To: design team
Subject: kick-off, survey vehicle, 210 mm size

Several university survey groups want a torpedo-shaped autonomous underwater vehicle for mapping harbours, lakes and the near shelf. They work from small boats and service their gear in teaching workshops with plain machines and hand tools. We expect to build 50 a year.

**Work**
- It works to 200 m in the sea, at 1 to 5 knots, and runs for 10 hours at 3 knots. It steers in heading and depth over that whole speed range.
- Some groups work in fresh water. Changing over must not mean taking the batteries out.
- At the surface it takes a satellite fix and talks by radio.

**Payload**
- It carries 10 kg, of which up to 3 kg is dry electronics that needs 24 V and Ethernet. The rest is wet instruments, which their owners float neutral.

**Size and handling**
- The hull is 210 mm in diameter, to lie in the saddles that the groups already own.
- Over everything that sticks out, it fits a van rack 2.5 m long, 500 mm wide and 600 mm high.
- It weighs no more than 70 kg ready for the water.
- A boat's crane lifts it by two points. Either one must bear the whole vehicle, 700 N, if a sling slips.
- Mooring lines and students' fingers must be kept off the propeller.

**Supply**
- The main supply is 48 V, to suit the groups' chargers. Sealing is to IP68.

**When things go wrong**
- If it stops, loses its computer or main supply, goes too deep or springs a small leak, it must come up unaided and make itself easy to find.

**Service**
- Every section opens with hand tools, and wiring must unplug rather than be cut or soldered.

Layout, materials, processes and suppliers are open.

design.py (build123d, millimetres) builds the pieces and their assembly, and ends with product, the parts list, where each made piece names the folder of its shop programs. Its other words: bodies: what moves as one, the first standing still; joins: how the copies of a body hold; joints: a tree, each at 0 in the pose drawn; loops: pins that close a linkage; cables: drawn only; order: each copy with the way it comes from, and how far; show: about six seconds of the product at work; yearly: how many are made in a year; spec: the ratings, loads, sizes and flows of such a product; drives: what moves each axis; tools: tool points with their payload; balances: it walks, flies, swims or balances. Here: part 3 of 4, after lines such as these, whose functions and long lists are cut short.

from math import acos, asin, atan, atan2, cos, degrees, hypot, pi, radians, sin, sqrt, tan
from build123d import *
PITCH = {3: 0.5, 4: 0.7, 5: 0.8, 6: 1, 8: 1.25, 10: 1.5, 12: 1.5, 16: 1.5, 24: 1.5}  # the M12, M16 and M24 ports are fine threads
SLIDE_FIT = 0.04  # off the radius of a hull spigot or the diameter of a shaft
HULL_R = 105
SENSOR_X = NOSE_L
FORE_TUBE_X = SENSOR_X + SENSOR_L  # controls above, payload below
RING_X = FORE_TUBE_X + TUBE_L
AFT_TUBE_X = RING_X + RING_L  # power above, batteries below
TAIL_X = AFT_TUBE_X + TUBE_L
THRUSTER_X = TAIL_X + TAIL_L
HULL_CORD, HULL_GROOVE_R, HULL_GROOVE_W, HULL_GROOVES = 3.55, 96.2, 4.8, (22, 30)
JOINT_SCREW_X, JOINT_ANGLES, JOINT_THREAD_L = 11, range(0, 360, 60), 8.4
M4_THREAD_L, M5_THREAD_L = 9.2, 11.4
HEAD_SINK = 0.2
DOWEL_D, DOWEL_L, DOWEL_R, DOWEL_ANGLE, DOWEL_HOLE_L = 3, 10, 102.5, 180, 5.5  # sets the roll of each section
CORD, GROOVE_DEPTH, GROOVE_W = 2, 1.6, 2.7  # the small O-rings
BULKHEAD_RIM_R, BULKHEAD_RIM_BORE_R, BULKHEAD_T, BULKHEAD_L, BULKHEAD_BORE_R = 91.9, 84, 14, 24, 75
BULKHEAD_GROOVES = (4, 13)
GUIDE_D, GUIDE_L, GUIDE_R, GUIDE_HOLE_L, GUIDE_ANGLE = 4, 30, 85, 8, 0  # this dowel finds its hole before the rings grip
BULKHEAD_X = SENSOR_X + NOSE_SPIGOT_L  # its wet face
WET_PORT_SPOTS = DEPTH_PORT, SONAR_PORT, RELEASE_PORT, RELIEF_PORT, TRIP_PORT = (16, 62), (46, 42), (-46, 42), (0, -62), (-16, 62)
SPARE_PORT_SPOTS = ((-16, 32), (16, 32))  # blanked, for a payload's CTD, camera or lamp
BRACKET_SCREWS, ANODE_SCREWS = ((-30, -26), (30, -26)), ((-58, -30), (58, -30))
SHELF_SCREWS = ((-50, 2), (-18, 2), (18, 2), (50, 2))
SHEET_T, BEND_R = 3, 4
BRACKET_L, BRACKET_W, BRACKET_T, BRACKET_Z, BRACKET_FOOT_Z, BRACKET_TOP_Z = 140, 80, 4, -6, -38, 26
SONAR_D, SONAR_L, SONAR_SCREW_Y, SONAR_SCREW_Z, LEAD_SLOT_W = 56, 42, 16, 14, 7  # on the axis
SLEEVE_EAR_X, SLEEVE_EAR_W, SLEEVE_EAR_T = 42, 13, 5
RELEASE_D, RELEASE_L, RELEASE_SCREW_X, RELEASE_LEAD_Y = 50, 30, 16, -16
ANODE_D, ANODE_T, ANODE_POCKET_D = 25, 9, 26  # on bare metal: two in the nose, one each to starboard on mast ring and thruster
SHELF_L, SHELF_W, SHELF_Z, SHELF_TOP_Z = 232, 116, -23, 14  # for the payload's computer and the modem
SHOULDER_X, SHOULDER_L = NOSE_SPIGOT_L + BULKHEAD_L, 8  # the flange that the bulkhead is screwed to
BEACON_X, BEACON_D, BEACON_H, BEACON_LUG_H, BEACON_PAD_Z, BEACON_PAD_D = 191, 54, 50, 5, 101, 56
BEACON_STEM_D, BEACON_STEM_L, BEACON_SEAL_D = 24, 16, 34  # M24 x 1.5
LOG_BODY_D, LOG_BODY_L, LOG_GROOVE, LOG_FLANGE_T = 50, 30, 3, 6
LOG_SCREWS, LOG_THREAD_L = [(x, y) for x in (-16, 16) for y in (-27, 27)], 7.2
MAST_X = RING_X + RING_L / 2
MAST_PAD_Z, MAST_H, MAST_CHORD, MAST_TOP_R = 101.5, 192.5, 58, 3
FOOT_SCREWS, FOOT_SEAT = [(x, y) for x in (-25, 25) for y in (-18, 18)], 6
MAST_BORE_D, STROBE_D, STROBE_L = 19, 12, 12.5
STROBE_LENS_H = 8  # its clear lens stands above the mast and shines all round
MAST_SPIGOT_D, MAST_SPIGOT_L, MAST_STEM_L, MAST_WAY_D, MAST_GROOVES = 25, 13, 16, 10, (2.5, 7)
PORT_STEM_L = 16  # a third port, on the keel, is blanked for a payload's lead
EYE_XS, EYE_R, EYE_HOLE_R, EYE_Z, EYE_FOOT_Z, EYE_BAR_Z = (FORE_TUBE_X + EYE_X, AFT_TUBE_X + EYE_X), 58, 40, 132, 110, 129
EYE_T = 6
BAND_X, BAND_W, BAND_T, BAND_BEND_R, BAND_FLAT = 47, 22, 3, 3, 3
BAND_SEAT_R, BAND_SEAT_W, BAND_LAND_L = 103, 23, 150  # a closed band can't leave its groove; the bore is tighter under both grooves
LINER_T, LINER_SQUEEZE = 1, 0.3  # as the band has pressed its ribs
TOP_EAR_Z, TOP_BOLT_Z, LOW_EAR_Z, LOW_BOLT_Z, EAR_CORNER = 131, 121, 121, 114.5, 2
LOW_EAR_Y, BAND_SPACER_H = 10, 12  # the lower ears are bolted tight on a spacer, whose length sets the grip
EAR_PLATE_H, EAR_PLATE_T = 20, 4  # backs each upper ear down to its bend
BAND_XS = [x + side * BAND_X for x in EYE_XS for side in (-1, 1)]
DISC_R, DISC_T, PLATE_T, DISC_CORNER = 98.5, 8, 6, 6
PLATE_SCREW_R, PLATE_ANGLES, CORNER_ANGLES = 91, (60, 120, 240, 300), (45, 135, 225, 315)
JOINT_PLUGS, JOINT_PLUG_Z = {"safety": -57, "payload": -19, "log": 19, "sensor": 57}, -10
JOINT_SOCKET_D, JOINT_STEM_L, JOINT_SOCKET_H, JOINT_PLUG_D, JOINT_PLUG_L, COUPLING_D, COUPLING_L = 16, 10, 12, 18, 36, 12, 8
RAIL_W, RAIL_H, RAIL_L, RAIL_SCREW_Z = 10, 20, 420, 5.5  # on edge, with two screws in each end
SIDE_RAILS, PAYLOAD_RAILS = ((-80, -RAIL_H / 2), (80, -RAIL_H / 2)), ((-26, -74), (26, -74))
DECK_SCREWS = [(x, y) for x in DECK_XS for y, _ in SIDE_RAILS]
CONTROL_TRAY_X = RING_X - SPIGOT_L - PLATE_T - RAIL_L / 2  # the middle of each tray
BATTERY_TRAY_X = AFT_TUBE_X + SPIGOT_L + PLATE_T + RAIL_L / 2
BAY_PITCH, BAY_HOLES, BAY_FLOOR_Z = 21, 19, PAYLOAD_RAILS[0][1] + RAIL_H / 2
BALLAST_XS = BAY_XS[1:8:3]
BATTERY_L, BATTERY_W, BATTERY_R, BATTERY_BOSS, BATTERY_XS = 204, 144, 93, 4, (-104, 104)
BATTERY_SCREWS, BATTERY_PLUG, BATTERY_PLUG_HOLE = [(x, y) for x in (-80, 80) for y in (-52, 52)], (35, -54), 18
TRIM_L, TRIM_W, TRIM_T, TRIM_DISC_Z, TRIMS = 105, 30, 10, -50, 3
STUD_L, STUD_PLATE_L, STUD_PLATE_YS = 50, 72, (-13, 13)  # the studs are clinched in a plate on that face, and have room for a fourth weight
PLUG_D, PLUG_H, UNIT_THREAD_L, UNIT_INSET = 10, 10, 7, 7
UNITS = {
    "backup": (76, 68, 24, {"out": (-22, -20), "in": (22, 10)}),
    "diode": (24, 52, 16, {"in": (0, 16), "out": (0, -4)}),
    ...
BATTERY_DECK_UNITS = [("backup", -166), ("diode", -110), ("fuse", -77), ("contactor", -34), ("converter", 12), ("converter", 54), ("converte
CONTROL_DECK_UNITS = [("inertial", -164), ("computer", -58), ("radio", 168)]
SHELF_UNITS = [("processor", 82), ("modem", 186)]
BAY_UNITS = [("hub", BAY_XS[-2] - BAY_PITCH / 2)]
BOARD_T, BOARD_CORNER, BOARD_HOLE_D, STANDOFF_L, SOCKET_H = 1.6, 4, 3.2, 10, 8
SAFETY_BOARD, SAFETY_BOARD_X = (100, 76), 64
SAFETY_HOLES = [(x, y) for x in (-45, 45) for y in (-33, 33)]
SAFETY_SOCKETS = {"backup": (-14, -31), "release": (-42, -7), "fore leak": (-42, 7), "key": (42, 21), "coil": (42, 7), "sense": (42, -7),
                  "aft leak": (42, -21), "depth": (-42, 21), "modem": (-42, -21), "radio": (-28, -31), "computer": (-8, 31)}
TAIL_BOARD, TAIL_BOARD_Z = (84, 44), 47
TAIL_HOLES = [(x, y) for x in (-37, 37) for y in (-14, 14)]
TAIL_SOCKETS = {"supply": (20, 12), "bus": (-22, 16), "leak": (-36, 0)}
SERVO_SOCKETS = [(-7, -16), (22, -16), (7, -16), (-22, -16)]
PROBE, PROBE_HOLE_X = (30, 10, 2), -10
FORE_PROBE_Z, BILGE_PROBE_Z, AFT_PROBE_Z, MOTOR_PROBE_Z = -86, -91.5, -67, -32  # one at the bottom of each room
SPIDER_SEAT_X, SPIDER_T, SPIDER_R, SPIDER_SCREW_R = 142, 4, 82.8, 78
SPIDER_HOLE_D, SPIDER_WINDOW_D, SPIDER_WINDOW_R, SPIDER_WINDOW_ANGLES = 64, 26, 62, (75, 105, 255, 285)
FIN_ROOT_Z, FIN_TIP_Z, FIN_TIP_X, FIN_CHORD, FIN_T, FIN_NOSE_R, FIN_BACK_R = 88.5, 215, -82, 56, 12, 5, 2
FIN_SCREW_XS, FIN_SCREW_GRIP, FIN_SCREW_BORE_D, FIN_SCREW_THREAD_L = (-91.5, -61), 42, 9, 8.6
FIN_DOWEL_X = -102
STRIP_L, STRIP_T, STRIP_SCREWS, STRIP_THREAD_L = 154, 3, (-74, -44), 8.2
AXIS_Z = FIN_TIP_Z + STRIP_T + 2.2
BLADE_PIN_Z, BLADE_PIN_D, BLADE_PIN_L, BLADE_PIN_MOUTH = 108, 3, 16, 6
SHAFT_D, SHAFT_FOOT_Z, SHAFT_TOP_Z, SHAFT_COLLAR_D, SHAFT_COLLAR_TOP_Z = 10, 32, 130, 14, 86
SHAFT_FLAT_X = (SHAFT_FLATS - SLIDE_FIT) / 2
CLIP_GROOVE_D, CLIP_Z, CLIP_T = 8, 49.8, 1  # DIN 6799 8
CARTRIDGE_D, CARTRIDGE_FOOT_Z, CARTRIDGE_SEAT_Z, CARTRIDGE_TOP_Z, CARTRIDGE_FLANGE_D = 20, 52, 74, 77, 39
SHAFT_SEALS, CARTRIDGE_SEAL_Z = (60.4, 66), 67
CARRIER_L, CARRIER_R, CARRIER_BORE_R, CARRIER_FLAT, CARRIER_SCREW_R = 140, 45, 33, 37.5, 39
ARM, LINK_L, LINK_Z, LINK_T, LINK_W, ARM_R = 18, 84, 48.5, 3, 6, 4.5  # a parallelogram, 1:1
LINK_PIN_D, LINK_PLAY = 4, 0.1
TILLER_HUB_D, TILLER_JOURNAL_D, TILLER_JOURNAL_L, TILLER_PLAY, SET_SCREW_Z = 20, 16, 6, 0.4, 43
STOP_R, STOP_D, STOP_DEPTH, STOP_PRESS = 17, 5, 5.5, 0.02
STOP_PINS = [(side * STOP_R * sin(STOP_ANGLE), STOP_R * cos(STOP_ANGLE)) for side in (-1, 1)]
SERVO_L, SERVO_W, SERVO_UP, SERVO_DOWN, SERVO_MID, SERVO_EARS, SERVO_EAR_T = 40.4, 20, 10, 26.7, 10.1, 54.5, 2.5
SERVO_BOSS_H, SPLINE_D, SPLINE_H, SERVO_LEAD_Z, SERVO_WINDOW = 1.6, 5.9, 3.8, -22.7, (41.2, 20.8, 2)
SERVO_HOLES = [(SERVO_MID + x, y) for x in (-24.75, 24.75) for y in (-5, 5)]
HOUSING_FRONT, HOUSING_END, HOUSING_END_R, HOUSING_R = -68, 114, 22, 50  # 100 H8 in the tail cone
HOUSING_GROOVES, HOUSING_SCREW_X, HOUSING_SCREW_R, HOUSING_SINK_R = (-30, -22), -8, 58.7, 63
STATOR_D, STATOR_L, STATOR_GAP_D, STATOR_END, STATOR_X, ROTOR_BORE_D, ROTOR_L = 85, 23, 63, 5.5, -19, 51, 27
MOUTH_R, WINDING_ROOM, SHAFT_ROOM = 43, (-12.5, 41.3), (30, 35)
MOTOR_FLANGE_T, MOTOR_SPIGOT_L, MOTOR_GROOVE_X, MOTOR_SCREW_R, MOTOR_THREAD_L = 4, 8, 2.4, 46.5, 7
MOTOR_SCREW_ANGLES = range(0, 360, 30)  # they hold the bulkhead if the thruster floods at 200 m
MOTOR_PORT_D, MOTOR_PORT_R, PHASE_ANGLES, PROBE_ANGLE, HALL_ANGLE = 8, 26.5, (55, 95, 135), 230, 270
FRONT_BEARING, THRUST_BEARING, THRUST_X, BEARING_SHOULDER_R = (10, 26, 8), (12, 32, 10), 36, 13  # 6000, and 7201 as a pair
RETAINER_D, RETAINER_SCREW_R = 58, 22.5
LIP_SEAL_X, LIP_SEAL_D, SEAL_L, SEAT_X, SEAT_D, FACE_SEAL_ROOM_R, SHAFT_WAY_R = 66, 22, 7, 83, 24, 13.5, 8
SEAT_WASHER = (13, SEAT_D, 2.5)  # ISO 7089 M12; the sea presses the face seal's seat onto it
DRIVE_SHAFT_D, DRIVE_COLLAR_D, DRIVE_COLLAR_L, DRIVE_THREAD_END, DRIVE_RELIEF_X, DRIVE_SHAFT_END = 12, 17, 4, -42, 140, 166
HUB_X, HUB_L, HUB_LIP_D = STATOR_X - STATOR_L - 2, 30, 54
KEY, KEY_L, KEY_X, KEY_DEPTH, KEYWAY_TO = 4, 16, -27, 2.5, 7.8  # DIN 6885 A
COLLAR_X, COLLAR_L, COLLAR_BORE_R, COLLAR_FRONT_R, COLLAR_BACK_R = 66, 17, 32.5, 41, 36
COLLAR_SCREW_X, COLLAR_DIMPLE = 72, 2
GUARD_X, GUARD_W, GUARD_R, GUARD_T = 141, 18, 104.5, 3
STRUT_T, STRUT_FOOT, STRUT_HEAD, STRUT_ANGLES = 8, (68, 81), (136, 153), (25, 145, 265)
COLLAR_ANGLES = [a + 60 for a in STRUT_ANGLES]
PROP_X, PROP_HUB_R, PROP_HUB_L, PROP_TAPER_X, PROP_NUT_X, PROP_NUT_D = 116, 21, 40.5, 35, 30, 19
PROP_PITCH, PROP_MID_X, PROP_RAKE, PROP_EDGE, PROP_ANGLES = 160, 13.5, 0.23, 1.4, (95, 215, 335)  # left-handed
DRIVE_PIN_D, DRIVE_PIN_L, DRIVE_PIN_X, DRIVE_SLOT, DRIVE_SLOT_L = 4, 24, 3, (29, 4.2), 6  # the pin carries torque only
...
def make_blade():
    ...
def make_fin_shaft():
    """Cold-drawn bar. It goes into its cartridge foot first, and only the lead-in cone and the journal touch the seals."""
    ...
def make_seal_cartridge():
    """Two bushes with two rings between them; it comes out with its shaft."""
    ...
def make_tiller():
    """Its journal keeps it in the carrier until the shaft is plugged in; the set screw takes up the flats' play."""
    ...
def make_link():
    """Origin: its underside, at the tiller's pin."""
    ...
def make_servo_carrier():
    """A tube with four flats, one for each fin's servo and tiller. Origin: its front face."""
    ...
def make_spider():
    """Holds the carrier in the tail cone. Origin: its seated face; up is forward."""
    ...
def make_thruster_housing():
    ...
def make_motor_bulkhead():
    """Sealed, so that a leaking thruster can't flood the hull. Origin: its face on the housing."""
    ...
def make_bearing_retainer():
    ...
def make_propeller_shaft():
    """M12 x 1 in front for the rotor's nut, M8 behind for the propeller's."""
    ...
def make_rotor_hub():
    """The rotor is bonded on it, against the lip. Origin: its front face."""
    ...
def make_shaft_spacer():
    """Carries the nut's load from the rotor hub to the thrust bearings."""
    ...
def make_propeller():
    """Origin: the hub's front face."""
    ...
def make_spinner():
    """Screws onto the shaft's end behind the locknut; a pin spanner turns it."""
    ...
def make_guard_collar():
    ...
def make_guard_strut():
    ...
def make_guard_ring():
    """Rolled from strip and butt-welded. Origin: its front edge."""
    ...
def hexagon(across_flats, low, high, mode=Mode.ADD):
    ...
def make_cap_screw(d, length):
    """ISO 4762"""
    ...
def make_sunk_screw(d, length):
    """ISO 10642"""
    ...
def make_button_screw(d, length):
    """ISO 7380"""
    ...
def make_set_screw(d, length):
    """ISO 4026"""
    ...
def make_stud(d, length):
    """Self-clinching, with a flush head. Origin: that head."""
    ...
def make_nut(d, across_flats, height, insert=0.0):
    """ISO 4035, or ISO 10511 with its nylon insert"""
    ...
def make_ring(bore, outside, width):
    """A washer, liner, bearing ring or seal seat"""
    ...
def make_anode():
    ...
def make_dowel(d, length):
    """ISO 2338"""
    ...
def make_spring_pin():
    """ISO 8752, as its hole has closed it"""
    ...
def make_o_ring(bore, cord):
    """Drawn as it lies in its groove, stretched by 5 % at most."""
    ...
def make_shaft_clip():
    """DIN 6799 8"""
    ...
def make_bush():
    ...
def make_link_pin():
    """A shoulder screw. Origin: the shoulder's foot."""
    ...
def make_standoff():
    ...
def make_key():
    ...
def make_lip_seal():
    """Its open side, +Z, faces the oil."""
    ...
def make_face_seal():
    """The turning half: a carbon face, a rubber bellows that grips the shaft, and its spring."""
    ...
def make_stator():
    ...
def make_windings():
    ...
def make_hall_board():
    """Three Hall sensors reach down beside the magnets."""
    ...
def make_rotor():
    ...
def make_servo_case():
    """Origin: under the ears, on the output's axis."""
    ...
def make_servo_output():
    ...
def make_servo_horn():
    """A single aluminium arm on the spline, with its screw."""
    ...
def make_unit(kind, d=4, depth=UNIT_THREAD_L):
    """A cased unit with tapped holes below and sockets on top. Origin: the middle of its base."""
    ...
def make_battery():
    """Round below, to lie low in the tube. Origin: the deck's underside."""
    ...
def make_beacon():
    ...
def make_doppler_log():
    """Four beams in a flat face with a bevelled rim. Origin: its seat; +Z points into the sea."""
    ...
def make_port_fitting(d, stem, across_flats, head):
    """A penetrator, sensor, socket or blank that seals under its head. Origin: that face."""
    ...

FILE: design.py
def make_sonar():
    """Origin: its back."""
    with BuildPart() as sonar:
        post(SONAR_D, 0, SONAR_L)
        fillet(sonar.edges().group_by(Axis.Z)[-1], 5)
        drilled([place * BELLY for place in flat(0, SONAR_SCREWS)], 4, UNIT_THREAD_L)
    return sonar.part


def make_release_magnet():
    with BuildPart() as magnet:
        post(RELEASE_D, -RELEASE_L, 0)
        drilled(flat(0, RELEASE_SCREWS), 4, UNIT_THREAD_L)
    return magnet.part


def make_antenna():
    """Its resin runs on through the spigot, and seals the leads in."""
    with BuildPart() as antenna:
        post(MAST_WAY_D - 0.3, -MAST_SPIGOT_L, MAST_STEM_L)
        post(MAST_BORE_D - 0.3, MAST_STEM_L, MAST_H - STROBE_L)
    return antenna.part


def make_strobe():
    with BuildPart() as strobe:
        post(STROBE_D - 0.3, MAST_H - STROBE_L, MAST_H + STROBE_LENS_H)
        fillet(strobe.edges().group_by(Axis.Z)[-1], STROBE_D / 3)
    return strobe.part


def make_joint_socket():
    """IEC 61076-2, size M12, on an M16 x 1.5 stem. Origin: the disc's face."""
    with BuildPart() as socket:
        post(JOINT_SOCKET_D, -JOINT_STEM_L, JOINT_SOCKET_H)
        hexagon(JOINT_PLUG_D, 0, JOINT_SOCKET_H / 3)
        post(COUPLING_D, JOINT_SOCKET_H - COUPLING_L - 1, JOINT_SOCKET_H, Mode.SUBTRACT)
    return socket.part


def make_joint_plug():
    """Its coupling ring screws into the socket. Origin: the socket's mouth."""
    ring = JOINT_PLUG_L / 3
    with BuildPart() as plug:
        post(COUPLING_D, -COUPLING_L, 0)
        post(JOINT_PLUG_D, 0, ring)
        post(JOINT_PLUG_D - 2, ring, JOINT_PLUG_L)
        chamfer(plug.edges().group_by(Axis.Z)[-1], 1)
    return plug.part


def make_leak_probe():
    with BuildPart() as probe:
        Box(*PROBE, align=(Align.CENTER, Align.CENTER, Align.MIN))
        drilled([Pos(PROBE_HOLE_X, 0, PROBE[2])], BOARD_HOLE_D, PROBE[2])
    return probe.part


# ================================================================ assembly
def station(x):
    return Pos(x, 0, AXIS_Z)


AFT, FORE = Rot(0, 90, 0), Rot(0, -90, 0)  # turn a piece's Z along the hull
LOOK_FORE, LOOK_AFT = Plane((0, 0, 0), (0, -1, 0), (-1, 0, 0)).location, Plane((0, 0, 0), (0, 1, 0), (1, 0, 0)).location  # the same, with its Y up
SENSORS, BULKHEAD, RING, TAIL, THRUSTER = (station(x) for x in (SENSOR_X, BULKHEAD_X, RING_X, TAIL_X, THRUSTER_X))
SHELF, BATTERY_TRAY, CONTROL_TRAY = (station(x) for x in (BULKHEAD_X + BULKHEAD_T, BATTERY_TRAY_X, CONTROL_TRAY_X))
MAST = station(MAST_X) * Pos(0, 0, MAST_PAD_Z)
FINS = each([TAIL], FIN_FRAMES)
SERVOS = each(FINS, [Pos(-LINK_L, 0, CARRIER_FLAT)])
SPIDER = TAIL * Pos(SPIDER_SEAT_X, 0, 0) * LOOK_FORE
TAIL_BOARD_AT = SPIDER * Pos(0, TAIL_BOARD_Z, SPIDER_T + STANDOFF_L)
SAFETY_BOARD_AT = CONTROL_TRAY * Pos(SAFETY_BOARD_X, 0, SHEET_T + STANDOFF_L)
MOTOR = THRUSTER * Rot(HALL_ANGLE, 0, 0) * Pos(STATOR_X, 0, 0) * FORE
SHAFT = THRUSTER * Rot(PROP_ANGLES[0], 0, 0)
PROPELLER = SHAFT * Pos(PROP_X, 0, 0)
JOINTS = ((FORE_TUBE_X, 1), (RING_X, -1), (AFT_TUBE_X, 1), (TAIL_X, -1))  # seam, and the way its spigot points
PLATES = [CONTROL_TRAY * Pos(RAIL_L / 2, 0, 0) * LOOK_FORE, BATTERY_TRAY * Pos(-RAIL_L / 2, 0, 0) * LOOK_AFT]
DISCS = [CONTROL_TRAY * Pos(-RAIL_L / 2, 0, 0) * LOOK_AFT, BATTERY_TRAY * Pos(RAIL_L / 2, 0, 0) * LOOK_FORE]
TRAY_RAILS = (SIDE_RAILS + PAYLOAD_RAILS, SIDE_RAILS)
BATTERY_UNITS = [BATTERY_TRAY * Pos(x, 0, SHEET_T) for _, x in BATTERY_DECK_UNITS]
CONTROL_UNITS = [CONTROL_TRAY * Pos(x, 0, SHEET_T) for _, x in CONTROL_DECK_UNITS]
PAYLOAD_UNITS = [SHELF * Pos(x, 0, SHELF_Z + SHEET_T) for _, x in SHELF_UNITS]
BAY = CONTROL_TRAY * Pos(0, 0, BAY_FLOOR_Z)
PAYLOAD_HUB = BAY * Pos(BAY_UNITS[0][1], 0, 0)
STUD_PLATES = each(DISCS, [Pos(0, TRIM_DISC_Z, -DISC_T) * BELLY * Rot(0, 0, 90)])
STACKS = each(STUD_PLATES, [Pos(0, 0, SHEET_T)])  # the foot of each stack of trim weights
JOINT_SEATS = [DISCS[0] * place * BELLY for place in flat(-DISC_T, JOINT_SOCKETS)]

PROBES = [SENSORS * Pos(SHOULDER_X + SHOULDER_L, 0, FORE_PROBE_Z) * LOOK_AFT, TAIL * Pos(SPIDER_SEAT_X, 0, AFT_PROBE_Z) * LOOK_AFT,
          THRUSTER * Pos(MOTOR_WALL_X, 0, MOTOR_PROBE_Z) * LOOK_AFT,
          *[disc * Pos(0, BILGE_PROBE_Z, -DISC_T) * BELLY for disc in DISCS]]
ANODES = [*each([BULKHEAD], facing(0, -1, ANODE_SCREWS)), RING * RING_ANODE_SEAT, THRUSTER * HOUSING_ANODE_SEAT]
SONAR = BULKHEAD * Pos(-BRACKET_L, 0, 0) * LOOK_FORE
RELEASE = BULKHEAD * Pos(BRACKET_DROP_X, 0, BRACKET_Z)
BEACON = SENSORS * Pos(BEACON_X, 0, BEACON_PAD_Z)
WET_PORTS = each([BULKHEAD], facing(0, -1, WET_PORT_SPOTS))
MOTOR_GLANDS = each([THRUSTER], facing(HOUSING_FRONT - MOTOR_FLANGE_T, -1, MOTOR_PORTS))
PENETRATOR_HEAD, WET_PLUG_HEAD, WET_STEM_L, MOTOR_STEM_L = 12, 34, BULKHEAD_T + 4, MOTOR_FLANGE_T + MOTOR_SPIGOT_L


# ================================================================ wiring
SLACK_H, SLACK_X, SLACK_W = 85, TAIL_X - 14, 44  # the hanging loops of the tail board's leads
FORE_FOLD, AFT_FOLD = (FORE_TUBE_X - 62, FORE_TUBE_X + 32, 56), (TAIL_X - 4, TAIL_X + 90, 68)  # from, to and height of the folded leads
PHASE_D, HALL_D, QUADRANT = 2.8, 3, 17  # the motor's leads pass between the servos, this far from both middle planes
LANES = {  # y and z of each long run
    "24 V": (-40, 60), "12 V": (-33, 66), "backup": (-48, 52), "sense": (10, 72), "coil": (22, 68), "aft leak": (-70, 30), "drive": (-12, 72), "tail": (36, 66),
    "servo": (-42, 55), "radio": (-54, 46), "fore leak": (70, 32), "net": (-24, 76), "radio bus": (44, 60), "key": (60, 40), "charge": (52, 50)}


def cable(d, colour, *corners):
    """Straight runs between the corners, joined by bends of up to four diameters."""
    runs = [b - a for a, b in zip(corners, corners[1:])]
    through = [(corners[0], runs[0])]
    for k, (before, after) in enumerate(zip(runs, runs[1:])):
        room = min(before.length / (1 if k == 0 else 2), after.length / (1 if k == len(runs) - 2 else 2))
        reach = min(max(4 * d * tan(radians(before.get_angle(after)) / 2), 2 * d), room)
        through += [(corners[k + 1] - before.normalized() * reach, before), (corners[k + 1] + after.normalized() * reach, after)]
    through.append((corners[-1], runs[-1]))
    through = [point for k, point in enumerate(through) if k == 0 or (point[0] - through[k - 1][0]).length > 0.01]
    return {"d": d, "finish": f"{colour} rubber", "through": [["hull", [round(v, 2) for v in at], [round(v, 3) for v in way.normalized()]] for at, way in through]}


def pair(d, *corners):
    """Plus and minus side by side, for a run that keeps to one upright plane."""
    aside = (corners[-1] - corners[0]).cross(Vector(0, 0, 1)).normalized() * (d / 2 + 0.1)
    return [cable(d, colour, *[corner + aside * side for corner in corners]) for colour, side in (("red", 1), ("black", -1))]


def at(x, y, z):
    return Vector(x, y, AXIS_Z + z)


def on(place, x=0, y=0, z=0):
    return (place * Pos(x, y, z)).position


def ahead(point, run):
    return point - Vector(run, 0, 0)


def rise(point, z):
    """From a plug straight up to the height of its run."""
    return [point, at(point.X, point.Y, z)]


def drop(point, z):
    return rise(point, z)[::-1]


def over(a, b, z):
    """From plug to plug at the height z."""
    return [*rise(a, z), *drop(b, z)]


def fold(start, end, top, y, low):
    """Aft at the top, forward again half way down, and down to the height low: it lets a joint be drawn 200 apart to reach the plugs."""
    middle = (top + low) / 2
    return [at(end, y, top), at(end, y, middle), at(start, y, middle), at(start, y, low)]


def lane(name, start, end):
    """A run aft along its lane, with a hanging loop 85 deep where it passes the tail's joint."""
    y, z = LANES[name]
    loop = [at(SLACK_X + SLACK_W * u, y, z - v) for u, v in ((0, 0), (0, SLACK_H), (1, SLACK_H), (1, 0))]
    return [at(start, y, z), *(loop if start < SLACK_X < end else []), at(end, y, z)]


def along(name, a, b, jog=24):
    """From a plug to one further aft, in a lane."""
    return [*rise(a, LANES[name][1]), *lane(name, a.X + jog, b.X - jog), *drop(b, LANES[name][1])]


def to_tail(name, a, plug, jog=24):
    """The same to a socket that faces forward."""
    return [*rise(a, LANES[name][1]), *lane(name, a.X + jog, plug.X - 45), ahead(plug, 15), plug]


def sockets_of(places, units):
    return [{name: on(place, *spot, UNITS[kind][2] + PLUG_H) for name, spot in UNITS[kind][3].items()} for place, (kind, _) in zip(places, units)]


def joint_pole(name, aside, z):
    """On the axis of one of the joint's connectors, z ahead of the disc."""
    return on(dict(zip(JOINT_PLUGS, JOINT_SEATS))[name], z=z) + Vector(0, aside, 0)


def to_plug(name, aside, x, *corners):
    """From a fitting in the sensor section, through the fold, which it joins at x, to the back of its plug."""
    pole = joint_pole(name, aside, JOINT_SOCKET_H + JOINT_PLUG_L)
    return [*corners, at(x, pole.Y, FORE_FOLD[2]), *fold(*FORE_FOLD, pole.Y, JOINT_PLUG_Z), pole]


def through_deck(x, y, z, plug):
    """Up through a slot of the control deck to the height z, and over to a plug."""
    return [at(x, y, JOINT_PLUG_Z), at(x, y, z), *drop(plug, z)]


def forward_wiring(payload, modem):
    """In the sensor section."""
    depth, sonar, release, _, trip = ([point, ahead(point, -24)] for point in (on(port, z=-WET_STEM_L) for port in WET_PORTS))
    log, probe, top = on(SENSORS * LOG_SEAT, z=-LOG_BODY_L), on(PROBES[0], z=PROBE[2]), FORE_FOLD[2]
    lanes_x, riser_x, log_y = SENSOR_X + 130, FORE_FOLD[0] - 9, JOINT_PLUGS["log"]
    return [
        cable(3, "yellow", *to_plug("safety", -3.5, lanes_x, *release)),
        cable(3, "yellow", *to_plug("safety", 0, lanes_x, *trip)),
        cable(3, "red", *to_plug("safety", 3.5, riser_x, *rise(modem["supply"], 34), at(modem["supply"].X, JOINT_PLUGS["safety"] + 3.5, 34))),
        cable(4, "orange", *to_plug("payload", -2.2, riser_x, *rise(payload["supply"], top))),
        cable(4, "blue", *to_plug("payload", 2.2, riser_x, *rise(payload["net"], top))),
        cable(4, "black", *to_plug("log", -2, riser_x, *rise(log, -46), at(riser_x, log_y - 2, -46))),
        cable(2, "white", *to_plug("log", 2, riser_x, probe, ahead(probe, -20), at(log.X - 60, 32, -74), at(log.X + 15, 32, -74), at(riser_x, log_y + 2, -60))),
        cable(3, "grey", *to_plug("sensor", -2, lanes_x, *depth)),
        cable(4, "black", *to_plug("sensor", 2, lanes_x, *sonar)),
        cable(3.5, "grey", *over(payload["modem"], modem["bus"], 42)),
        cable(4, "black", *over(modem["beacon"], on(BEACON, z=-BEACON_STEM_L), 50)),
    ]


def joint_wiring(computer, safety, hub):
    """From the joint's sockets, under the control deck, to the units on it and in the bay."""
    def back(name, aside):
        return joint_pole(name, aside, -JOINT_STEM_L)

    def straight_up(name, aside, x, z, plug):
        return [back(name, aside), *through_deck(x, JOINT_PLUGS[name] + aside, z, plug)]

    def across(aside, x, z, plug):
        start = back("log", aside)
        return [start, at(x - 30, start.Y, JOINT_PLUG_Z), *through_deck(x, JOINT_PLUGS["sensor"], z, plug)]

    def to_hub(aside, plug):
        start = back("payload", aside)
        return [start, at(plug.X - 100, start.Y, JOINT_PLUG_Z), at(plug.X - 30, plug.Y, JOINT_PLUG_Z), *drop(plug, JOINT_PLUG_Z)]

    board_x, computer_x = safety["release"].X, computer["i"].X
    return [
        cable(3, "red", *straight_up("safety", 3.5, board_x, 36, safety["modem"])),
        cable(3, "yellow", *straight_up("safety", 0, board_x, 42, safety["release"])),
        cable(3, "yellow", *straight_up("safety", -3.5, board_x, 48, safety["depth"])),
        cable(4, "orange", *to_hub(-2.2, hub["shelf supply"])),
        cable(4, "blue", *to_hub(2.2, hub["shelf net"])),
        cable(4, "black", *across(2, computer_x + 8, 78, computer["g"])),
        cable(2, "white", *across(-2, board_x - 26, 36, ahead(safety["fore leak"], 1.2))),
        cable(3, "grey", *straight_up("sensor", -2, computer_x - 48, 72, computer["h"])),
        cable(4, "black", *straight_up("sensor", 2, computer_x - 24, 63, computer["i"])),
    ]


def motor_wiring(drive):
    """From the drive, through the fold and between the servos, to the penetrators; and on from those, inside the thruster."""
    def outside(plug, aside, gland):
        start, head = plug + Vector(0, aside, 0), on(gland, z=PENETRATOR_HEAD)
        return [*rise(start, AFT_FOLD[2]), *fold(*AFT_FOLD, start.Y, -QUADRANT), at(head.X - 60, start.Y, -QUADRANT), ahead(head, 14), head]

    def inside(gland, *corners):
        foot = on(gland, z=-MOTOR_STEM_L)
        return [foot, ahead(foot, -4.2), *corners]

    def winding(angle, x):
        return on(THRUSTER * Rot(angle, 0, 0), x, 0, STATOR_GAP_D / 2 + 3.3)

    *phases, probe_gland, hall_gland = MOTOR_GLANDS
    probe, probe_foot = on(PROBES[2], z=PROBE[2]), on(probe_gland, z=-MOTOR_STEM_L)
    return [
        *[cable(PHASE_D, "blue", *outside(drive["motor"], aside, gland)) for aside, gland in zip((-3, 0, 3), phases)],
        *[cable(PHASE_D, "blue", *inside(gland, winding(angle, WINDINGS_X))) for angle, gland in zip(PHASE_ANGLES, phases)],
        cable(HALL_D, "grey", *outside(drive["hall"], 1.5, hall_gland)), cable(HALL_D, "grey", *inside(hall_gland, winding(HALL_ANGLE, WINDINGS_X - 1.2))),
        cable(2, "white", *outside(drive["hall"], -1.5, probe_gland)), cable(2, "white", probe_foot, ahead(probe_foot, -9), ahead(probe, -7), probe),
    ]


def wiring():
    backup, diode, fuse, contactor, volts_24, volts_12, volts_7, drive = sockets_of(BATTERY_UNITS, BATTERY_DECK_UNITS)
    inertial, computer, radio = sockets_of(CONTROL_UNITS, CONTROL_DECK_UNITS)
    payload, modem = sockets_of(PAYLOAD_UNITS, SHELF_UNITS)
    hub, = sockets_of([PAYLOAD_HUB], BAY_UNITS)
    safety = {name: on(SAFETY_BOARD_AT, *spot, BOARD_T + SOCKET_H) for name, spot in SAFETY_SOCKETS.items()}
    tail = {name: on(TAIL_BOARD_AT, *spot, BOARD_T + SOCKET_H) for name, spot in TAIL_SOCKETS.items()}
    packs = [on(BATTERY_TRAY, x + BATTERY_PLUG[0], BATTERY_PLUG[1], PLUG_H - BATTERY_BOSS) for x in BATTERY_XS]
    sonar_out, release_out = (on(port, z=WET_PLUG_HEAD) for port in WET_PORTS[1:3])
    key, charge = (on(RING * seat, z=-PORT_STEM_L) for seat in PORT_SEATS)
    tail_probe, window = on(PROBES[1], PROBE[0] / 3, 0, PROBE[2]), at(TAIL_X + SPIDER_SEAT_X + 9, *circle(SPIDER_WINDOW_R, SPIDER_WINDOW_ANGLES)[2])
    fore_probe, aft_probe = (on(place, 0, 1.5 - PROBE[1] / 2, PROBE[2]) for place in PROBES[3:])  # at their upper edges
    sonar, magnet = on(SONAR, 0, SONAR_SCREW_Z), on(RELEASE, 0, RELEASE_LEAD_Y)

    def servo_lead(servo, spot):
        outlet, plug = on(servo, SERVO_MID - SERVO_L / 2, 0, SERVO_LEAD_Z), on(TAIL_BOARD_AT, *spot, BOARD_T + SOCKET_H)
        return cable(1.5, "orange", outlet, ahead(outlet, outlet.X - plug.X + 10), ahead(plug, 10), plug)

    def bilge(probe, name, way):
        """Round the trim weights and the joint's sockets, and up to the disc's window."""
        y, z = LANES[name]
        x, side = probe.X + 7 * way, y / abs(y)
        return [probe, ahead(probe, -7 * way), at(x, 64 * side, -66), at(x, 76 * side, -10), at(x, y, z - 6), at(x - 32 * way, y, z - 6)]

    def from_hub(plug, z):
        """Out to port, and up through the deck's aft slot."""
        x = min(plug.X, on(PAYLOAD_HUB).X + 10)
        return [*rise(plug, JOINT_PLUG_Z), at(x, -62, JOINT_PLUG_Z), at(x, -62, z)]

    return [
        *pair(4, *over(packs[0], fuse["fore"], 52)),
        *pair(4, *over(packs[1], fuse["aft"], 47)[:2], at(fuse["aft"].X + 40, packs[1].Y, 47), *drop(fuse["aft"], 52)),
        *pair(4, *over(fuse["out"], contactor["in"], 60)),
        cable(5, "red", charge, at(charge.X, 56, 0), *lane("charge", charge.X + 30, diode["in"].X - 30), *drop(diode["in"], LANES["charge"][1])),
        cable(5, "red", *over(diode["out"], fuse["charge"], 52)),
        *pair(4, *over(contactor["drive"], drive["supply"], 70)),
        *motor_wiring(drive),
        *pair(4, *over(contactor["bus"], volts_24["in"], 60)),
        *pair(4, *over(volts_24["on"], volts_12["in"], 48)),
        *pair(4, *over(volts_12["on"], volts_7["in"], 48)),
        cable(4, "orange", *from_hub(hub["supply"], LANES["24 V"][1]), *lane("24 V", hub["supply"].X + 40, volts_24["out"].X - 24), *drop(volts_24["out"], LANES["24 V"][1])),
        cable(4, "orange", *along("12 V", computer["supply"], volts_12["out"])),
        cable(7, "orange", *to_tail("servo", volts_7["out"], tail["supply"], 44)),
        *[servo_lead(servo, spot) for servo, spot in zip(SERVOS, SERVO_SOCKETS)],
        cable(4, "red", *along("backup", safety["backup"], backup["out"])),
        cable(3, "red", *over(backup["in"], fuse["backup"], 60)),
        cable(3, "red", *over(safety["radio"], radio["supply"], 49)[:2], *lane("radio", safety["radio"].X + 20, radio["supply"].X - 20), *drop(radio["supply"], 49)),
        cable(3, "yellow", *along("sense", safety["sense"], fuse["sense"])),
        cable(3, "yellow", *along("coil", safety["coil"], contactor["coil"])),
        cable(3, "yellow", *along("key", safety["key"], key)[:-2], at(key.X, 60, 0), key),
        cable(3, "yellow", *rise(magnet, 14), ahead(release_out, 25), release_out),
        cable(2, "white", *bilge(fore_probe, "fore leak", -1), at(safety["fore leak"].X - 20, LANES["fore leak"][0], 30), *drop(ahead(safety["fore leak"], -1.2), 30)),
        cable(2, "white", *bilge(aft_probe, "aft leak", 1), *lane("aft leak", safety["aft leak"].X + 20, aft_probe.X - 60)[::-1], *drop(safety["aft leak"], LANES["aft leak"][1])),
        cable(2, "white", tail_probe, ahead(tail_probe, -7), window, ahead(window, 46), ahead(tail["leak"], 14), tail["leak"]),
        cable(3.5, "grey", *over(computer["c"], safety["computer"], 62)),
        cable(4, "blue", *rise(computer["f"], LANES["net"][1]), *lane("net", computer["f"].X + 40, hub["net"].X - 60), *from_hub(hub["net"], 62)[::-1]),
        cable(3.5, "grey", *over(inertial["bus"], computer["j"], 66)),
        cable(3.5, "grey", *along("radio bus", computer["e"], radio["bus"])),
        cable(3.5, "grey", *along("drive", computer["a"], drive["bus"])),
        cable(3.5, "grey", *to_tail("tail", computer["b"], tail["bus"])),
        cable(5, "black", *over(radio["antenna"], on(MAST, z=-MAST_SPIGOT_L), 59)),
        cable(4, "black", sonar, ahead(sonar, -25), ahead(sonar_out, 25), sonar_out),
        *forward_wiring(payload, modem),
        *joint_wiring(computer, safety, hub),
    ]


if __name__ == "__main__":
    tube, band, eye, disc, rail = make_hull_tube(), make_band_half(), make_lifting_eye(), make_tray_disc(), make_tray_rail()
    fin, strip, blade, fin_shaft, cartridge = make_fin(), make_tip_strip(), make_blade(), make_fin_shaft(), make_seal_cartridge()
    tiller, link, strut, trim, bush, clip = make_tiller(), make_link(), make_guard_strut(), make_trim_weight(), make_bush(), make_shaft_clip()
    servo, output, horn, link_pin, standoff = make_servo_case(), make_servo_output(), make_servo_horn(), make_link_pin(), make_standoff()
    battery, probe, dowel, stop_pin, blade_pin = make_battery(), make_leak_probe(), make_dowel(DOWEL_D, DOWEL_L), make_dowel(STOP_D, DOWEL_L), make_spring_pin()
    units = {kind: make_unit(kind) for kind in UNITS if kind != "hub"}
    cap = {size: make_cap_screw(*size) for size in ((3, 10), (4, 12), (5, 10), (5, 12), (5, 16), (5, 30), (5, 50), (6, 30), (6, 35))}
    sunk = {size: make_sunk_screw(*size) for size in ((3, 8), (3, 10), (4, 16), (5, 12), (5, 16), (5, 20))}
    button = {size: make_button_screw(*size) for size in ((3, 6), (3, 8), (4, 8), (4, 10), (4, 12), (4, 16), (6, 8))}
    set_screw, collar_screw, band_nut = make_set_screw(4, 6), make_set_screw(4, 8), make_nut(6, 10, 5.2, 1.8)
    liner, anode, sleeve_nut = make_ring(2 * BAND_SEAT_R, 2 * (BAND_SEAT_R + LINER_T + LINER_SQUEEZE), BAND_W), make_anode(), make_nut(4, 7, 3.2, 1.8)
    payload_rail, plate, dummy, trim_nut = make_payload_rail(), make_tray_plate(), make_dummy_bar(), make_nut(5, 8, 4.7, 1.5)
    band_spacer, ear_plate, stud_plate, stud, hard_point_screw = make_band_spacer(), make_ear_plate(), make_stud_plate(), make_stud(5, STUD_L), make_set_screw(6, 8)
    joint_socket, joint_plug = make_joint_socket(), make_joint_plug()
    port_blank, motor_penetrator = make_port_fitting(10, BULKHEAD_T, 14, 8), make_port_fitting(MOTOR_PORT_D, MOTOR_STEM_L, 11, PENETRATOR_HEAD)
    hull_seal, shaft_seal = make_o_ring(2 * HULL_GROOVE_R, HULL_CORD), make_o_ring(SHAFT_D - SLIDE_FIT, CORD)
    seal = {d: make_o_ring(d - 2 * GROOVE_DEPTH, CORD) for d in (CARTRIDGE_D, MAST_SPIGOT_D, LOG_BODY_D, 2 * MOUTH_R, 2 * HOUSING_R)}
    thrust_inner, thrust_outer = make_ring(THRUST_BEARING[0], 18.4, THRUST_BEARING[2]), make_ring(19, *THRUST_BEARING[1:])
    wet_penetrator, port_fitting = make_port_fitting(10, WET_STEM_L, 14, WET_PLUG_HEAD), make_port_fitting(12, PORT_STEM_L, 17, 11)
    thrust_places = facing(THRUST_X, 1, [(0, 0)]) + facing(THRUST_X + THRUST_BEARING[2], 1, [(0, 0)])
    bands = [station(x) for x in BAND_XS]
    top_ear, low_ear = EYE_T / 2 + BAND_T, LOW_EAR_Y + BAND_T
    top_grip = top_ear + EAR_PLATE_T

    assembly = Compound(children=[
        RING * make_mast_ring(),  # Mast ring-1
        *[station(x) * tube for x in (FORE_TUBE_X, AFT_TUBE_X)],  # Hull tube
        SENSORS * make_sensor_section(),  # Sensor section-1
        SENSORS * make_nose(),  # Nose-1
        BULKHEAD * make_front_bulkhead(),  # Front bulkhead-1
        TAIL * make_tail_cone(),  # Tail cone-1
        *[station(seam + way * (x + HULL_GROOVE_W / 2)) * AFT * hull_seal for seam, way in JOINTS for x in HULL_GROOVES],  # Hull O-ring
        *[station(BULKHEAD_X + x + HULL_GROOVE_W / 2) * AFT * hull_seal for x in BULKHEAD_GROOVES],  # Hull O-ring
        *[station(0) * joint_dowel(seam, way)[0] * Pos(0, 0, -DOWEL_HOLE_L) * dowel for seam, way in JOINTS],  # Hull dowel
        *[station(0) * place * sunk[5, 12] for seam, way in JOINTS for place in joint_screws(seam, way, HULL_R - HEAD_SINK)],  # Hull screw
        *[SENSORS * place * sunk[5, 20] for place in joint_screws(0, 1, HULL_R - HEAD_SINK)],  # Nose screw
        *[SENSORS * place * cap[5, 16] for place in facing(SHOULDER_X + SHOULDER_L, 1, BULKHEAD_SCREWS)],  # Bulkhead screw
        BULKHEAD * facing(BULKHEAD_L - GUIDE_HOLE_L, 1, GUIDE_SPOT)[0] * make_dowel(GUIDE_D, GUIDE_L),  # Bulkhead dowel-1
        BULKHEAD * NOSE_KEY_SEAT * Pos(0, 0, -DOWEL_HOLE_L) * dowel,  # Nose dowel-1

        BULKHEAD * make_nose_bracket(),  # Nose bracket-1
        *[BULKHEAD * place * cap[5, 10] for place in facing(-BRACKET_T, -1, BRACKET_SCREWS)],  # Bracket screw
        SONAR * make_sonar(),  # Avoidance sonar-1
        *[SONAR * place * BELLY * button[4, 10] for place in flat(-BRACKET_T, SONAR_SCREWS)],  # Sonar screw
        RELEASE * make_release_magnet(),  # Release magnet-1
        *[RELEASE * place * button[4, 10] for place in flat(BRACKET_T, RELEASE_SCREWS)],  # Magnet screw
        RELEASE * make_drop_sleeve(),  # Drop sleeve-1
        *[RELEASE * place * button[4, 16] for place in flat(BRACKET_T, SLEEVE_SCREWS)],  # Sleeve screw
        *[RELEASE * place * BELLY * sleeve_nut for place in flat(-SLEEVE_EAR_T, SLEEVE_SCREWS)],  # Sleeve nut
        RELEASE * Pos(0, 0, -RELEASE_L) * make_ejector_spring(),  # Ejector spring-1
        RELEASE * Pos(0, 0, -RELEASE_L) * make_drop_weight(),  # Drop weight-1
        *[place * anode for place in ANODES],  # Anode
        *[place * Pos(0, 0, ANODE_T) * sunk[5, 16] for place in ANODES],  # Anode screw
        WET_PORTS[0] * make_port_fitting(10, WET_STEM_L, 16, 10),  # Depth sensor-1
        *[place * wet_penetrator for place in WET_PORTS[1:3]],  # Nose penetrator
        WET_PORTS[3] * make_port_fitting(10, WET_STEM_L, 16, 18),  # Relief valve-1
        WET_PORTS[4] * make_port_fitting(10, WET_STEM_L, 16, 14),  # Depth switch-1
        *[BULKHEAD * place * port_blank for place in facing(0, -1, SPARE_PORT_SPOTS)],  # Port blank
        SHELF * make_payload_shelf(),  # Payload shelf-1
        *[SHELF * place * cap[5, 10] for place in facing(SHEET_T, 1, SHELF_SCREWS)],  # Shelf screw
        PAYLOAD_UNITS[0] * units["processor"],  # Payload computer-1
        PAYLOAD_UNITS[1] * units["modem"],  # Acoustic modem-1
        *[SHELF * place * BELLY * button[4, 8] for place in flat(SHELF_Z, screws_of(SHELF_UNITS))],  # Payload screw
        BEACON * make_beacon(),  # Acoustic beacon-1
        BEACON * Pos(0, 0, GROOVE_DEPTH / 2) * make_o_ring(BEACON_SEAL_D, CORD),  # Beacon O-ring-1
        SENSORS * LOG_SEAT * make_doppler_log(),  # Doppler log-1
        SENSORS * LOG_SEAT * Pos(0, 0, -LOG_GROOVE - GROOVE_W / 2) * seal[LOG_BODY_D],  # Log O-ring-1
        *[SENSORS * LOG_SEAT * place * cap[4, 12] for place in flat(LOG_FLANGE_T, LOG_SCREWS)],  # Log screw
        *[SENSORS * seat * button[6, 8] for seat in VENT_SEATS],  # Vent screw
        *[place * Pos(0, 0, -HEAD_SINK) * hard_point_screw for place in each([SENSORS], SENSOR_HARD_POINTS) + each([RING], RING_HARD_POINTS)],  # Hard point screw
        *[place * probe for place in PROBES],  # Leak probe
        *[place * Pos(PROBE_HOLE_X, 0, PROBE[2]) * button[3, 8] for place in PROBES[3:]],  # Probe screw

        MAST * make_mast(),  # Mast-1
        MAST * make_mast_spigot(),  # Mast spigot-1
        MAST * make_antenna(),  # Antenna set-1
        MAST * make_strobe(),  # Strobe-1
        *[MAST * Pos(0, 0, -z - GROOVE_W / 2) * seal[MAST_SPIGOT_D] for z in MAST_GROOVES],  # Mast O-ring
        *[MAST * place * cap[5, 16] for place in flat(FOOT_SEAT, FOOT_SCREWS)],  # Mast screw
        RING * PORT_SEATS[0] * port_fitting,  # Key switch-1
        RING * PORT_SEATS[1] * port_fitting,  # Charge socket-1
        RING * KEEL_SEAT * port_fitting,  # Keel blank-1
        *[station(x) * eye for x in EYE_XS],  # Lifting eye
        *[place * Pos(-BAND_W / 2, 0, 0) * AFT * liner for place in bands],  # Band liner
        *[place * Rot(0, 0, turn) * band for place in bands for turn in (0, 180)],  # Band half
        *[place * Pos(0, side * top_ear, TOP_BOLT_Z) * Rot(-90 * side, 0, 0) * ear_plate for place in bands for side in (-1, 1)],  # Ear plate
        *[place * Pos(0, 0, -LOW_BOLT_Z) * STARBOARD * band_spacer for place in bands],  # Band spacer
        *[place * Pos(0, -top_grip, TOP_BOLT_Z) * Rot(90, 0, 0) * cap[6, 30] for place in bands],  # Eye bolt
        *[place * Pos(0, top_grip, TOP_BOLT_Z) * Rot(-90, 0, 0) * band_nut for place in bands],  # Eye nut
        *[place * Pos(0, -low_ear, -LOW_BOLT_Z) * Rot(90, 0, 0) * cap[6, 35] for place in bands],  # Tension bolt
        *[place * Pos(0, low_ear, -LOW_BOLT_Z) * Rot(-90, 0, 0) * band_nut for place in bands],  # Tension nut

        *[place * plate for place in PLATES],  # Tray plate
        *[place * disc for place in DISCS],  # Tray disc
        *[tray * Pos(0, y, z) * rail for tray in (CONTROL_TRAY, BATTERY_TRAY) for y, z in SIDE_RAILS],  # Tray rail
        *[CONTROL_TRAY * Pos(0, y, z) * payload_rail for y, z in PAYLOAD_RAILS],  # Payload rail
        *[end * place * BELLY * sunk[4, 16] for end, rails in zip(PLATES, TRAY_RAILS) for place in flat(-PLATE_T, rail_screws(rails))],  # Rail screw
        *[end * place * BELLY * sunk[4, 16] for end, rails in zip(DISCS, TRAY_RAILS) for place in flat(-DISC_T, rail_screws(rails))],  # Disc screw
        *[place * sunk[5, 16] for place in each(PLATES, flat(0, PLATE_SCREWS))],  # Tray screw
        BATTERY_TRAY * make_battery_deck(),  # Battery deck-1
        CONTROL_TRAY * make_control_deck(),  # Control deck-1
        *[place * button[4, 12] for place in each([BATTERY_TRAY, CONTROL_TRAY], flat(SHEET_T, DECK_SCREWS))],  # Deck screw

        *[BATTERY_TRAY * Pos(x, 0, 0) * battery for x in BATTERY_XS],  # Battery module
        *[BATTERY_TRAY * place * cap[5, 10] for place in flat(SHEET_T, BATTERY_DECK_SCREWS)],  # Battery screw
        BATTERY_UNITS[0] * units["backup"],  # Backup battery-1
        BATTERY_UNITS[1] * units["diode"],  # Charge diode-1
        BATTERY_UNITS[2] * units["fuse"],  # Fuse block-1
        BATTERY_UNITS[3] * units["contactor"],  # Main contactor-1
        BATTERY_UNITS[4] * units["converter"],  # Payload converter-1
        BATTERY_UNITS[5] * units["converter"],  # Computer converter-1
        BATTERY_UNITS[6] * units["converter"],  # Servo converter-1
        BATTERY_UNITS[7] * units["drive"],  # Thruster drive-1
        *[BATTERY_TRAY * place * BELLY * button[4, 8] for place in flat(0, screws_of(BATTERY_DECK_UNITS))],  # Power unit screw
        SAFETY_BOARD_AT * make_safety_board(),  # Safety board-1
        *[SAFETY_BOARD_AT * place * standoff for place in flat(-STANDOFF_L, SAFETY_HOLES)],  # Standoff
        *[SAFETY_BOARD_AT * place * button[3, 6] for place in flat(BOARD_T, SAFETY_HOLES)],  # Board screw
        CONTROL_UNITS[0] * units["inertial"],  # Inertial unit-1
        CONTROL_UNITS[1] * units["computer"],  # Control computer-1
        CONTROL_UNITS[2] * units["radio"],  # Radio unit-1
        *[CONTROL_TRAY * place * BELLY * button[4, 8] for place in flat(0, screws_of(CONTROL_DECK_UNITS))],  # Control unit screw
        *[BAY * Pos(x, 0, 0) * dummy for x in BALLAST_XS],  # Dummy bar
        *[BAY * Pos(x, y, -RAIL_H) * BELLY * cap[5, 30] for x in BALLAST_XS for y in BAY_YS],  # Dummy screw
        PAYLOAD_HUB * make_unit("hub", 5, M5_THREAD_L),  # Payload hub-1
        *[PAYLOAD_HUB * place * BELLY * cap[5, 30] for place in flat(-RAIL_H, unit_screws("hub"))],  # Hub screw
        *[seat * joint_socket for seat in JOINT_SEATS],  # Joint socket
        *[seat * Pos(0, 0, JOINT_SOCKET_H) * joint_plug for seat in JOINT_SEATS],  # Joint plug
        *[place * stud_plate for place in STUD_PLATES],  # Stud plate
        *[place * sunk[3, 10] for place in each(STUD_PLATES, flat(SHEET_T, STUD_PLATE_SCREWS))],  # Stud plate screw
        *[STUD_PLATES[0] * place * stud for place in flat(0, TRIM_BOLTS)],  # Fore trim screw
        *[STUD_PLATES[1] * place * stud for place in flat(0, TRIM_BOLTS)],  # Aft trim screw
        *[foot * Pos(0, 0, k * TRIM_T) * trim for foot in STACKS for k in range(TRIMS)],  # Trim weight
        *[foot * Pos(0, y, TRIMS * TRIM_T) * trim_nut for foot in STACKS for y in BAY_YS],  # Trim nut

        SPIDER * make_spider(),  # Spider-1
        *[SPIDER * place * cap[4, 12] for place in flat(SPIDER_T, circle(SPIDER_SCREW_R, CORNER_ANGLES))],  # Spider screw
        TAIL * Pos(SPIDER_SEAT_X, 0, 0) * make_servo_carrier(),  # Servo carrier-1
        *[SPIDER * place * cap[4, 12] for place in flat(SPIDER_T, circle(CARRIER_SCREW_R, CORNER_ANGLES))],  # Carrier screw
        *[TAIL * place * dowel for place in facing(SPIDER_SEAT_X + DOWEL_HOLE_L, -1, SPIDER_DOWELS + CARRIER_DOWELS)],  # Spider dowel
        TAIL_BOARD_AT * make_tail_board(),  # Tail board-1
        *[TAIL_BOARD_AT * place * standoff for place in flat(-STANDOFF_L, TAIL_HOLES)],  # Standoff
        *[TAIL_BOARD_AT * place * button[3, 6] for place in flat(BOARD_T, TAIL_HOLES)],  # Board screw
        *[place * servo for place in SERVOS],  # Servo case
        *[place * output for place in SERVOS],  # Servo output
        *[place * horn for place in SERVOS],  # Servo horn
        *[place * button[4, 8] for place in each(SERVOS, flat(SERVO_EAR_T, SERVO_HOLES))],  # Servo screw
        *[place * stop_pin for place in each(FINS, flat(CARRIER_FLAT - STOP_DEPTH, STOP_PINS))],  # Stop pin
        *[place * tiller for place in FINS],  # Tiller
        *[place * Pos(SHAFT_FLAT_X + 6, 0, SET_SCREW_Z) * AFT * set_screw for place in FINS],  # Tiller set screw
        *[place * Pos(0, ARM, LINK_Z) * link for place in FINS],  # Link
        *[place * Pos(0, ARM, LINK_Z - LINK_PLAY) * link_pin for place in FINS],  # Tiller pin
        *[place * Pos(-LINK_L, ARM, LINK_Z + LINK_T) * link_pin for place in FINS],  # Horn pin
        *[place * cartridge for place in FINS],  # Seal cartridge
        *[place * bush for place in each(FINS, [Pos(0, 0, CARTRIDGE_TOP_Z), Pos(0, 0, CARTRIDGE_FOOT_Z) * BELLY])],  # Fin bush
        *[place * Pos(0, 0, z + GROOVE_W / 2) * shaft_seal for place in FINS for z in SHAFT_SEALS],  # Shaft O-ring
        *[place * Pos(0, 0, CARTRIDGE_SEAL_Z + GROOVE_W / 2) * seal[CARTRIDGE_D] for place in FINS],  # Cartridge O-ring
        *[place * sunk[3, 8] for place in each(FINS, flat(CARTRIDGE_TOP_Z, CARTRIDGE_SCREWS))],  # Cartridge screw
        *[place * fin_shaft for place in FINS],  # Fin shaft
        *[place * Pos(0, 0, CLIP_Z) * clip for place in FINS],  # Shaft clip
        FINS[0] * blade,  # Red blade-1
        *[place * blade for place in FINS[1:]],  # Yellow blade
        *[place * Pos(0, BLADE_PIN_L / 2, BLADE_PIN_Z) * Rot(90, 0, 0) * blade_pin for place in FINS],  # Blade pin
        *[place * fin for place in FINS],  # Fin
        *[place * Pos(FIN_DOWEL_X, 0, FIN_ROOT_Z - DOWEL_HOLE_L) * dowel for place in FINS],  # Fin dowel
        *[place * Pos(0, 0, FIN_SCREW_GRIP) * cap[5, 50] for place in each(FINS, FIN_SCREW_AXES)],  # Fin screw
        *[place * Pos(0, 0, FIN_TIP_Z) * strip for place in FINS],  # Tip strip
        *[place * Pos(x, 0, FIN_TIP_Z + STRIP_T) * button[4, 10] for place in FINS for x in STRIP_SCREWS],  # Strip screw

        THRUSTER * make_thruster_housing(),  # Thruster housing-1
        *[THRUSTER * Pos(x + GROOVE_W / 2, 0, 0) * AFT * seal[2 * HOUSING_R] for x in HOUSING_GROOVES],  # Thruster O-ring
        *[THRUSTER * place * sunk[4, 16] for place in radial(HOUSING_SCREW_X, HOUSING_SCREW_R, CORNER_ANGLES)],  # Thruster screw
        THRUSTER * Pos(HOUSING_FRONT, 0, 0) * make_motor_bulkhead(),  # Motor bulkhead-1
        THRUSTER * Pos(HOUSING_FRONT + MOTOR_GROOVE_X + GROOVE_W / 2, 0, 0) * AFT * seal[2 * MOUTH_R],  # Motor O-ring-1
        *[THRUSTER * place * cap[3, 10] for place in facing(HOUSING_FRONT - MOTOR_FLANGE_T, -1, circle(MOTOR_SCREW_R, MOTOR_SCREW_ANGLES))],  # Motor screw
        *[place * motor_penetrator for place in MOTOR_GLANDS],  # Motor penetrator
        MOTOR * make_stator(),  # Motor stator-1
        MOTOR * make_windings(),  # Motor windings-1
        MOTOR * make_hall_board(),  # Motor Hall board-1
        SHAFT * Pos(HUB_X, 0, 0) * AFT * make_rotor(),  # Motor rotor-1
        SHAFT * Pos(HUB_X, 0, 0) * make_rotor_hub(),  # Rotor hub-1
        SHAFT * Pos(KEY_X, 0, DRIVE_SHAFT_D / 2 - KEY_DEPTH) * make_key(),  # Rotor key-1
        SHAFT * Pos(HUB_X, 0, 0) * FORE * make_nut(12, 18, 6),  # Rotor nut-1
        SHAFT * Pos(HUB_X + HUB_L, 0, 0) * AFT * make_shaft_spacer(),  # Shaft spacer-1
        SHAFT * make_propeller_shaft(),  # Propeller shaft-1
        SHAFT * Pos(HOUSING_FRONT, 0, 0) * AFT * make_ring(FRONT_BEARING[0], 15.1, FRONT_BEARING[2]),  # Front bearing inner-1
        THRUSTER * Pos(HOUSING_FRONT, 0, 0) * AFT * make_ring(15.7, *FRONT_BEARING[1:]),  # Front bearing outer-1
        *[SHAFT * place * thrust_inner for place in thrust_places],  # Thrust bearing inner
        *[THRUSTER * place * thrust_outer for place in thrust_places],  # Thrust bearing outer
        THRUSTER * Pos(THRUST_X, 0, 0) * LOOK_FORE * make_bearing_retainer(),  # Bearing retainer-1
        *[THRUSTER * place * cap[4, 12] for place in facing(THRUST_X - SPIDER_T, -1, circle(RETAINER_SCREW_R, CORNER_ANGLES))],  # Retainer screw
        THRUSTER * Pos(LIP_SEAL_X, 0, 0) * AFT * make_lip_seal(),  # Lip seal-1
        THRUSTER * Pos(SEAT_X, 0, 0) * FORE * make_ring(*SEAT_WASHER),  # Seat washer-1
        THRUSTER * Pos(SEAT_X, 0, 0) * AFT * make_ring(DRIVE_SHAFT_D + 1, SEAT_D, SEAL_L),  # Face seal seat-1
        SHAFT * Pos(SEAT_X + SEAL_L, 0, 0) * AFT * make_face_seal(),  # Face seal bellows-1
        THRUSTER * OIL_SEAT * make_button_screw(4, 6),  # Oil plug-1
        PROPELLER * Pos(DRIVE_PIN_X, 0, -DRIVE_PIN_L / 2) * make_dowel(DRIVE_PIN_D, DRIVE_PIN_L),  # Drive pin-1
        PROPELLER * make_propeller(),  # Propeller-1
        PROPELLER * Pos(PROP_NUT_X, 0, 0) * AFT * make_ring(*PROP_WASHER),  # Propeller washer-1
        PROPELLER * Pos(PROP_NUT_X + PROP_WASHER[2], 0, 0) * AFT * make_nut(*PROP_NUT),  # Propeller nut-1
        PROPELLER * Pos(SPINNER_X, 0, 0) * make_spinner(),  # Spinner-1
        THRUSTER * make_guard_collar(),  # Guard collar-1
        *[THRUSTER * Rot(a, 0, 0) * strut for a in STRUT_ANGLES],  # Guard strut
        THRUSTER * Pos(GUARD_X, 0, 0) * make_guard_ring(),  # Guard ring-1
        *[THRUSTER * place * collar_screw for place in radial(COLLAR_SCREW_X, COLLAR_BORE_R - COLLAR_DIMPLE + 8, COLLAR_ANGLES)],  # Collar screw
    ])


# ================================================================ product
ALUMINIUM, SHEET, STAINLESS = "aluminium 6061-T6", "aluminium 5052-H32", "stainless steel 316"
YELLOW, RED, BLACK, BRIGHT = "#e9d014 paint", "#b8141e paint", "#121218 paint", "stainless steel"
MOTOR_UNIT = "frameless torque motor 85 x 23, bore 51, 48 V, 2.4 N m, Hall sensors, flying leads 3 x 2.5 mm2"
SERVO_UNIT = "hobby servo standard 65 g, digital, steel gears, 7.4 V, 3.2 N m, with 18 mm horn"
ANTENNA_UNIT = "potted antenna set for GNSS, UHF, Wi-Fi and 4G, with LED strobe 12 V 1 W"
THRUST_UNIT, FACE_SEAL_UNIT = "angular contact ball bearing 7201 B, 12 x 32 x 10", "mechanical face seal 12 x 24, carbon on silicon carbide, 25 bar"
UP, DOWN, FROM_AFT, FROM_FORE, FROM_PORT, FROM_STARBOARD = [0, 0, 1], [0, 0, -1], [1, 0, 0], [-1, 0, 0], [0, -1, 0], [0, 1, 0]


def made(name, material, finish, folder=None, **more):
    return {name: {"folder": folder or name.lower().replace(" ", "_"), "material": material, "finish": finish, **more}}


def standard(size, *names, finish=BRIGHT):
    """Screws, nuts and pins are A4 stainless."""
    return {name: {"bought": size, "material": STAINLESS, "finish": finish} for name in names}


def nitrile(size, name):
    return {name: {"bought": f"ORING {size}", "material": "rubber NBR", "finish": "black rubber"}}


def bought(name, what, material, finish, grams, threads=()):
    return {name: {"bought": what, "material": material, "finish": finish, "grams": grams, **({"threads": list(threads)} if threads else {})}}


def thread(d, low, high, male=False, spot=(0, 0), pitch=None):
    return {"male": male, "d": d, "pitch": pitch or PITCH[d], "from": [*spot, low], "to": [*spot, high]}


def cased(name, kind, what, finish, grams, d=4, depth=UNIT_THREAD_L):
    return bought(name, what, "aluminium", finish, grams, [thread(d, 0, depth, spot=spot) for spot in unit_screws(kind)])


def some(name, count, group=0):
    """The copies of a piece, taken count at a time."""
    return [f"{name}-{group * count + n + 1}" for n in range(count)]


def put(copies, way, travel, **more):
    return {"put": [copies] if isinstance(copies, str) else copies, "from": [round(v, 6) for v in way], "travel": travel, **more}


def first(copy):
    return {"put": [copy]}


def rolled_on(copies):
    """An O-ring is stretched over its spigot, or folded into its bore; "opened" stands for both"""
    return [{"put": [copy], "in_place": "opened"} for copy in copies]


def round_about(copies, angles, travel=30):
    return [put(copy, outward(a), travel) for copy, a in zip(copies, angles)]


def group(name, *steps):
    return {"group": name, "steps": list(steps)}


def hull_joint(k):
    return round_about(some("Hull screw", len(JOINT_ANGLES), k), JOINT_ANGLES)


def stud_steps(k, screw, way):
    return [group(f"studs {k + 1}", first(f"Stud plate-{k + 1}"), put(some(screw, 2), [-v for v in way], STUD_L + 5)),
            put(f"@studs {k + 1}", way, 15), put(some("Stud plate screw", 2, k), way, 60)]
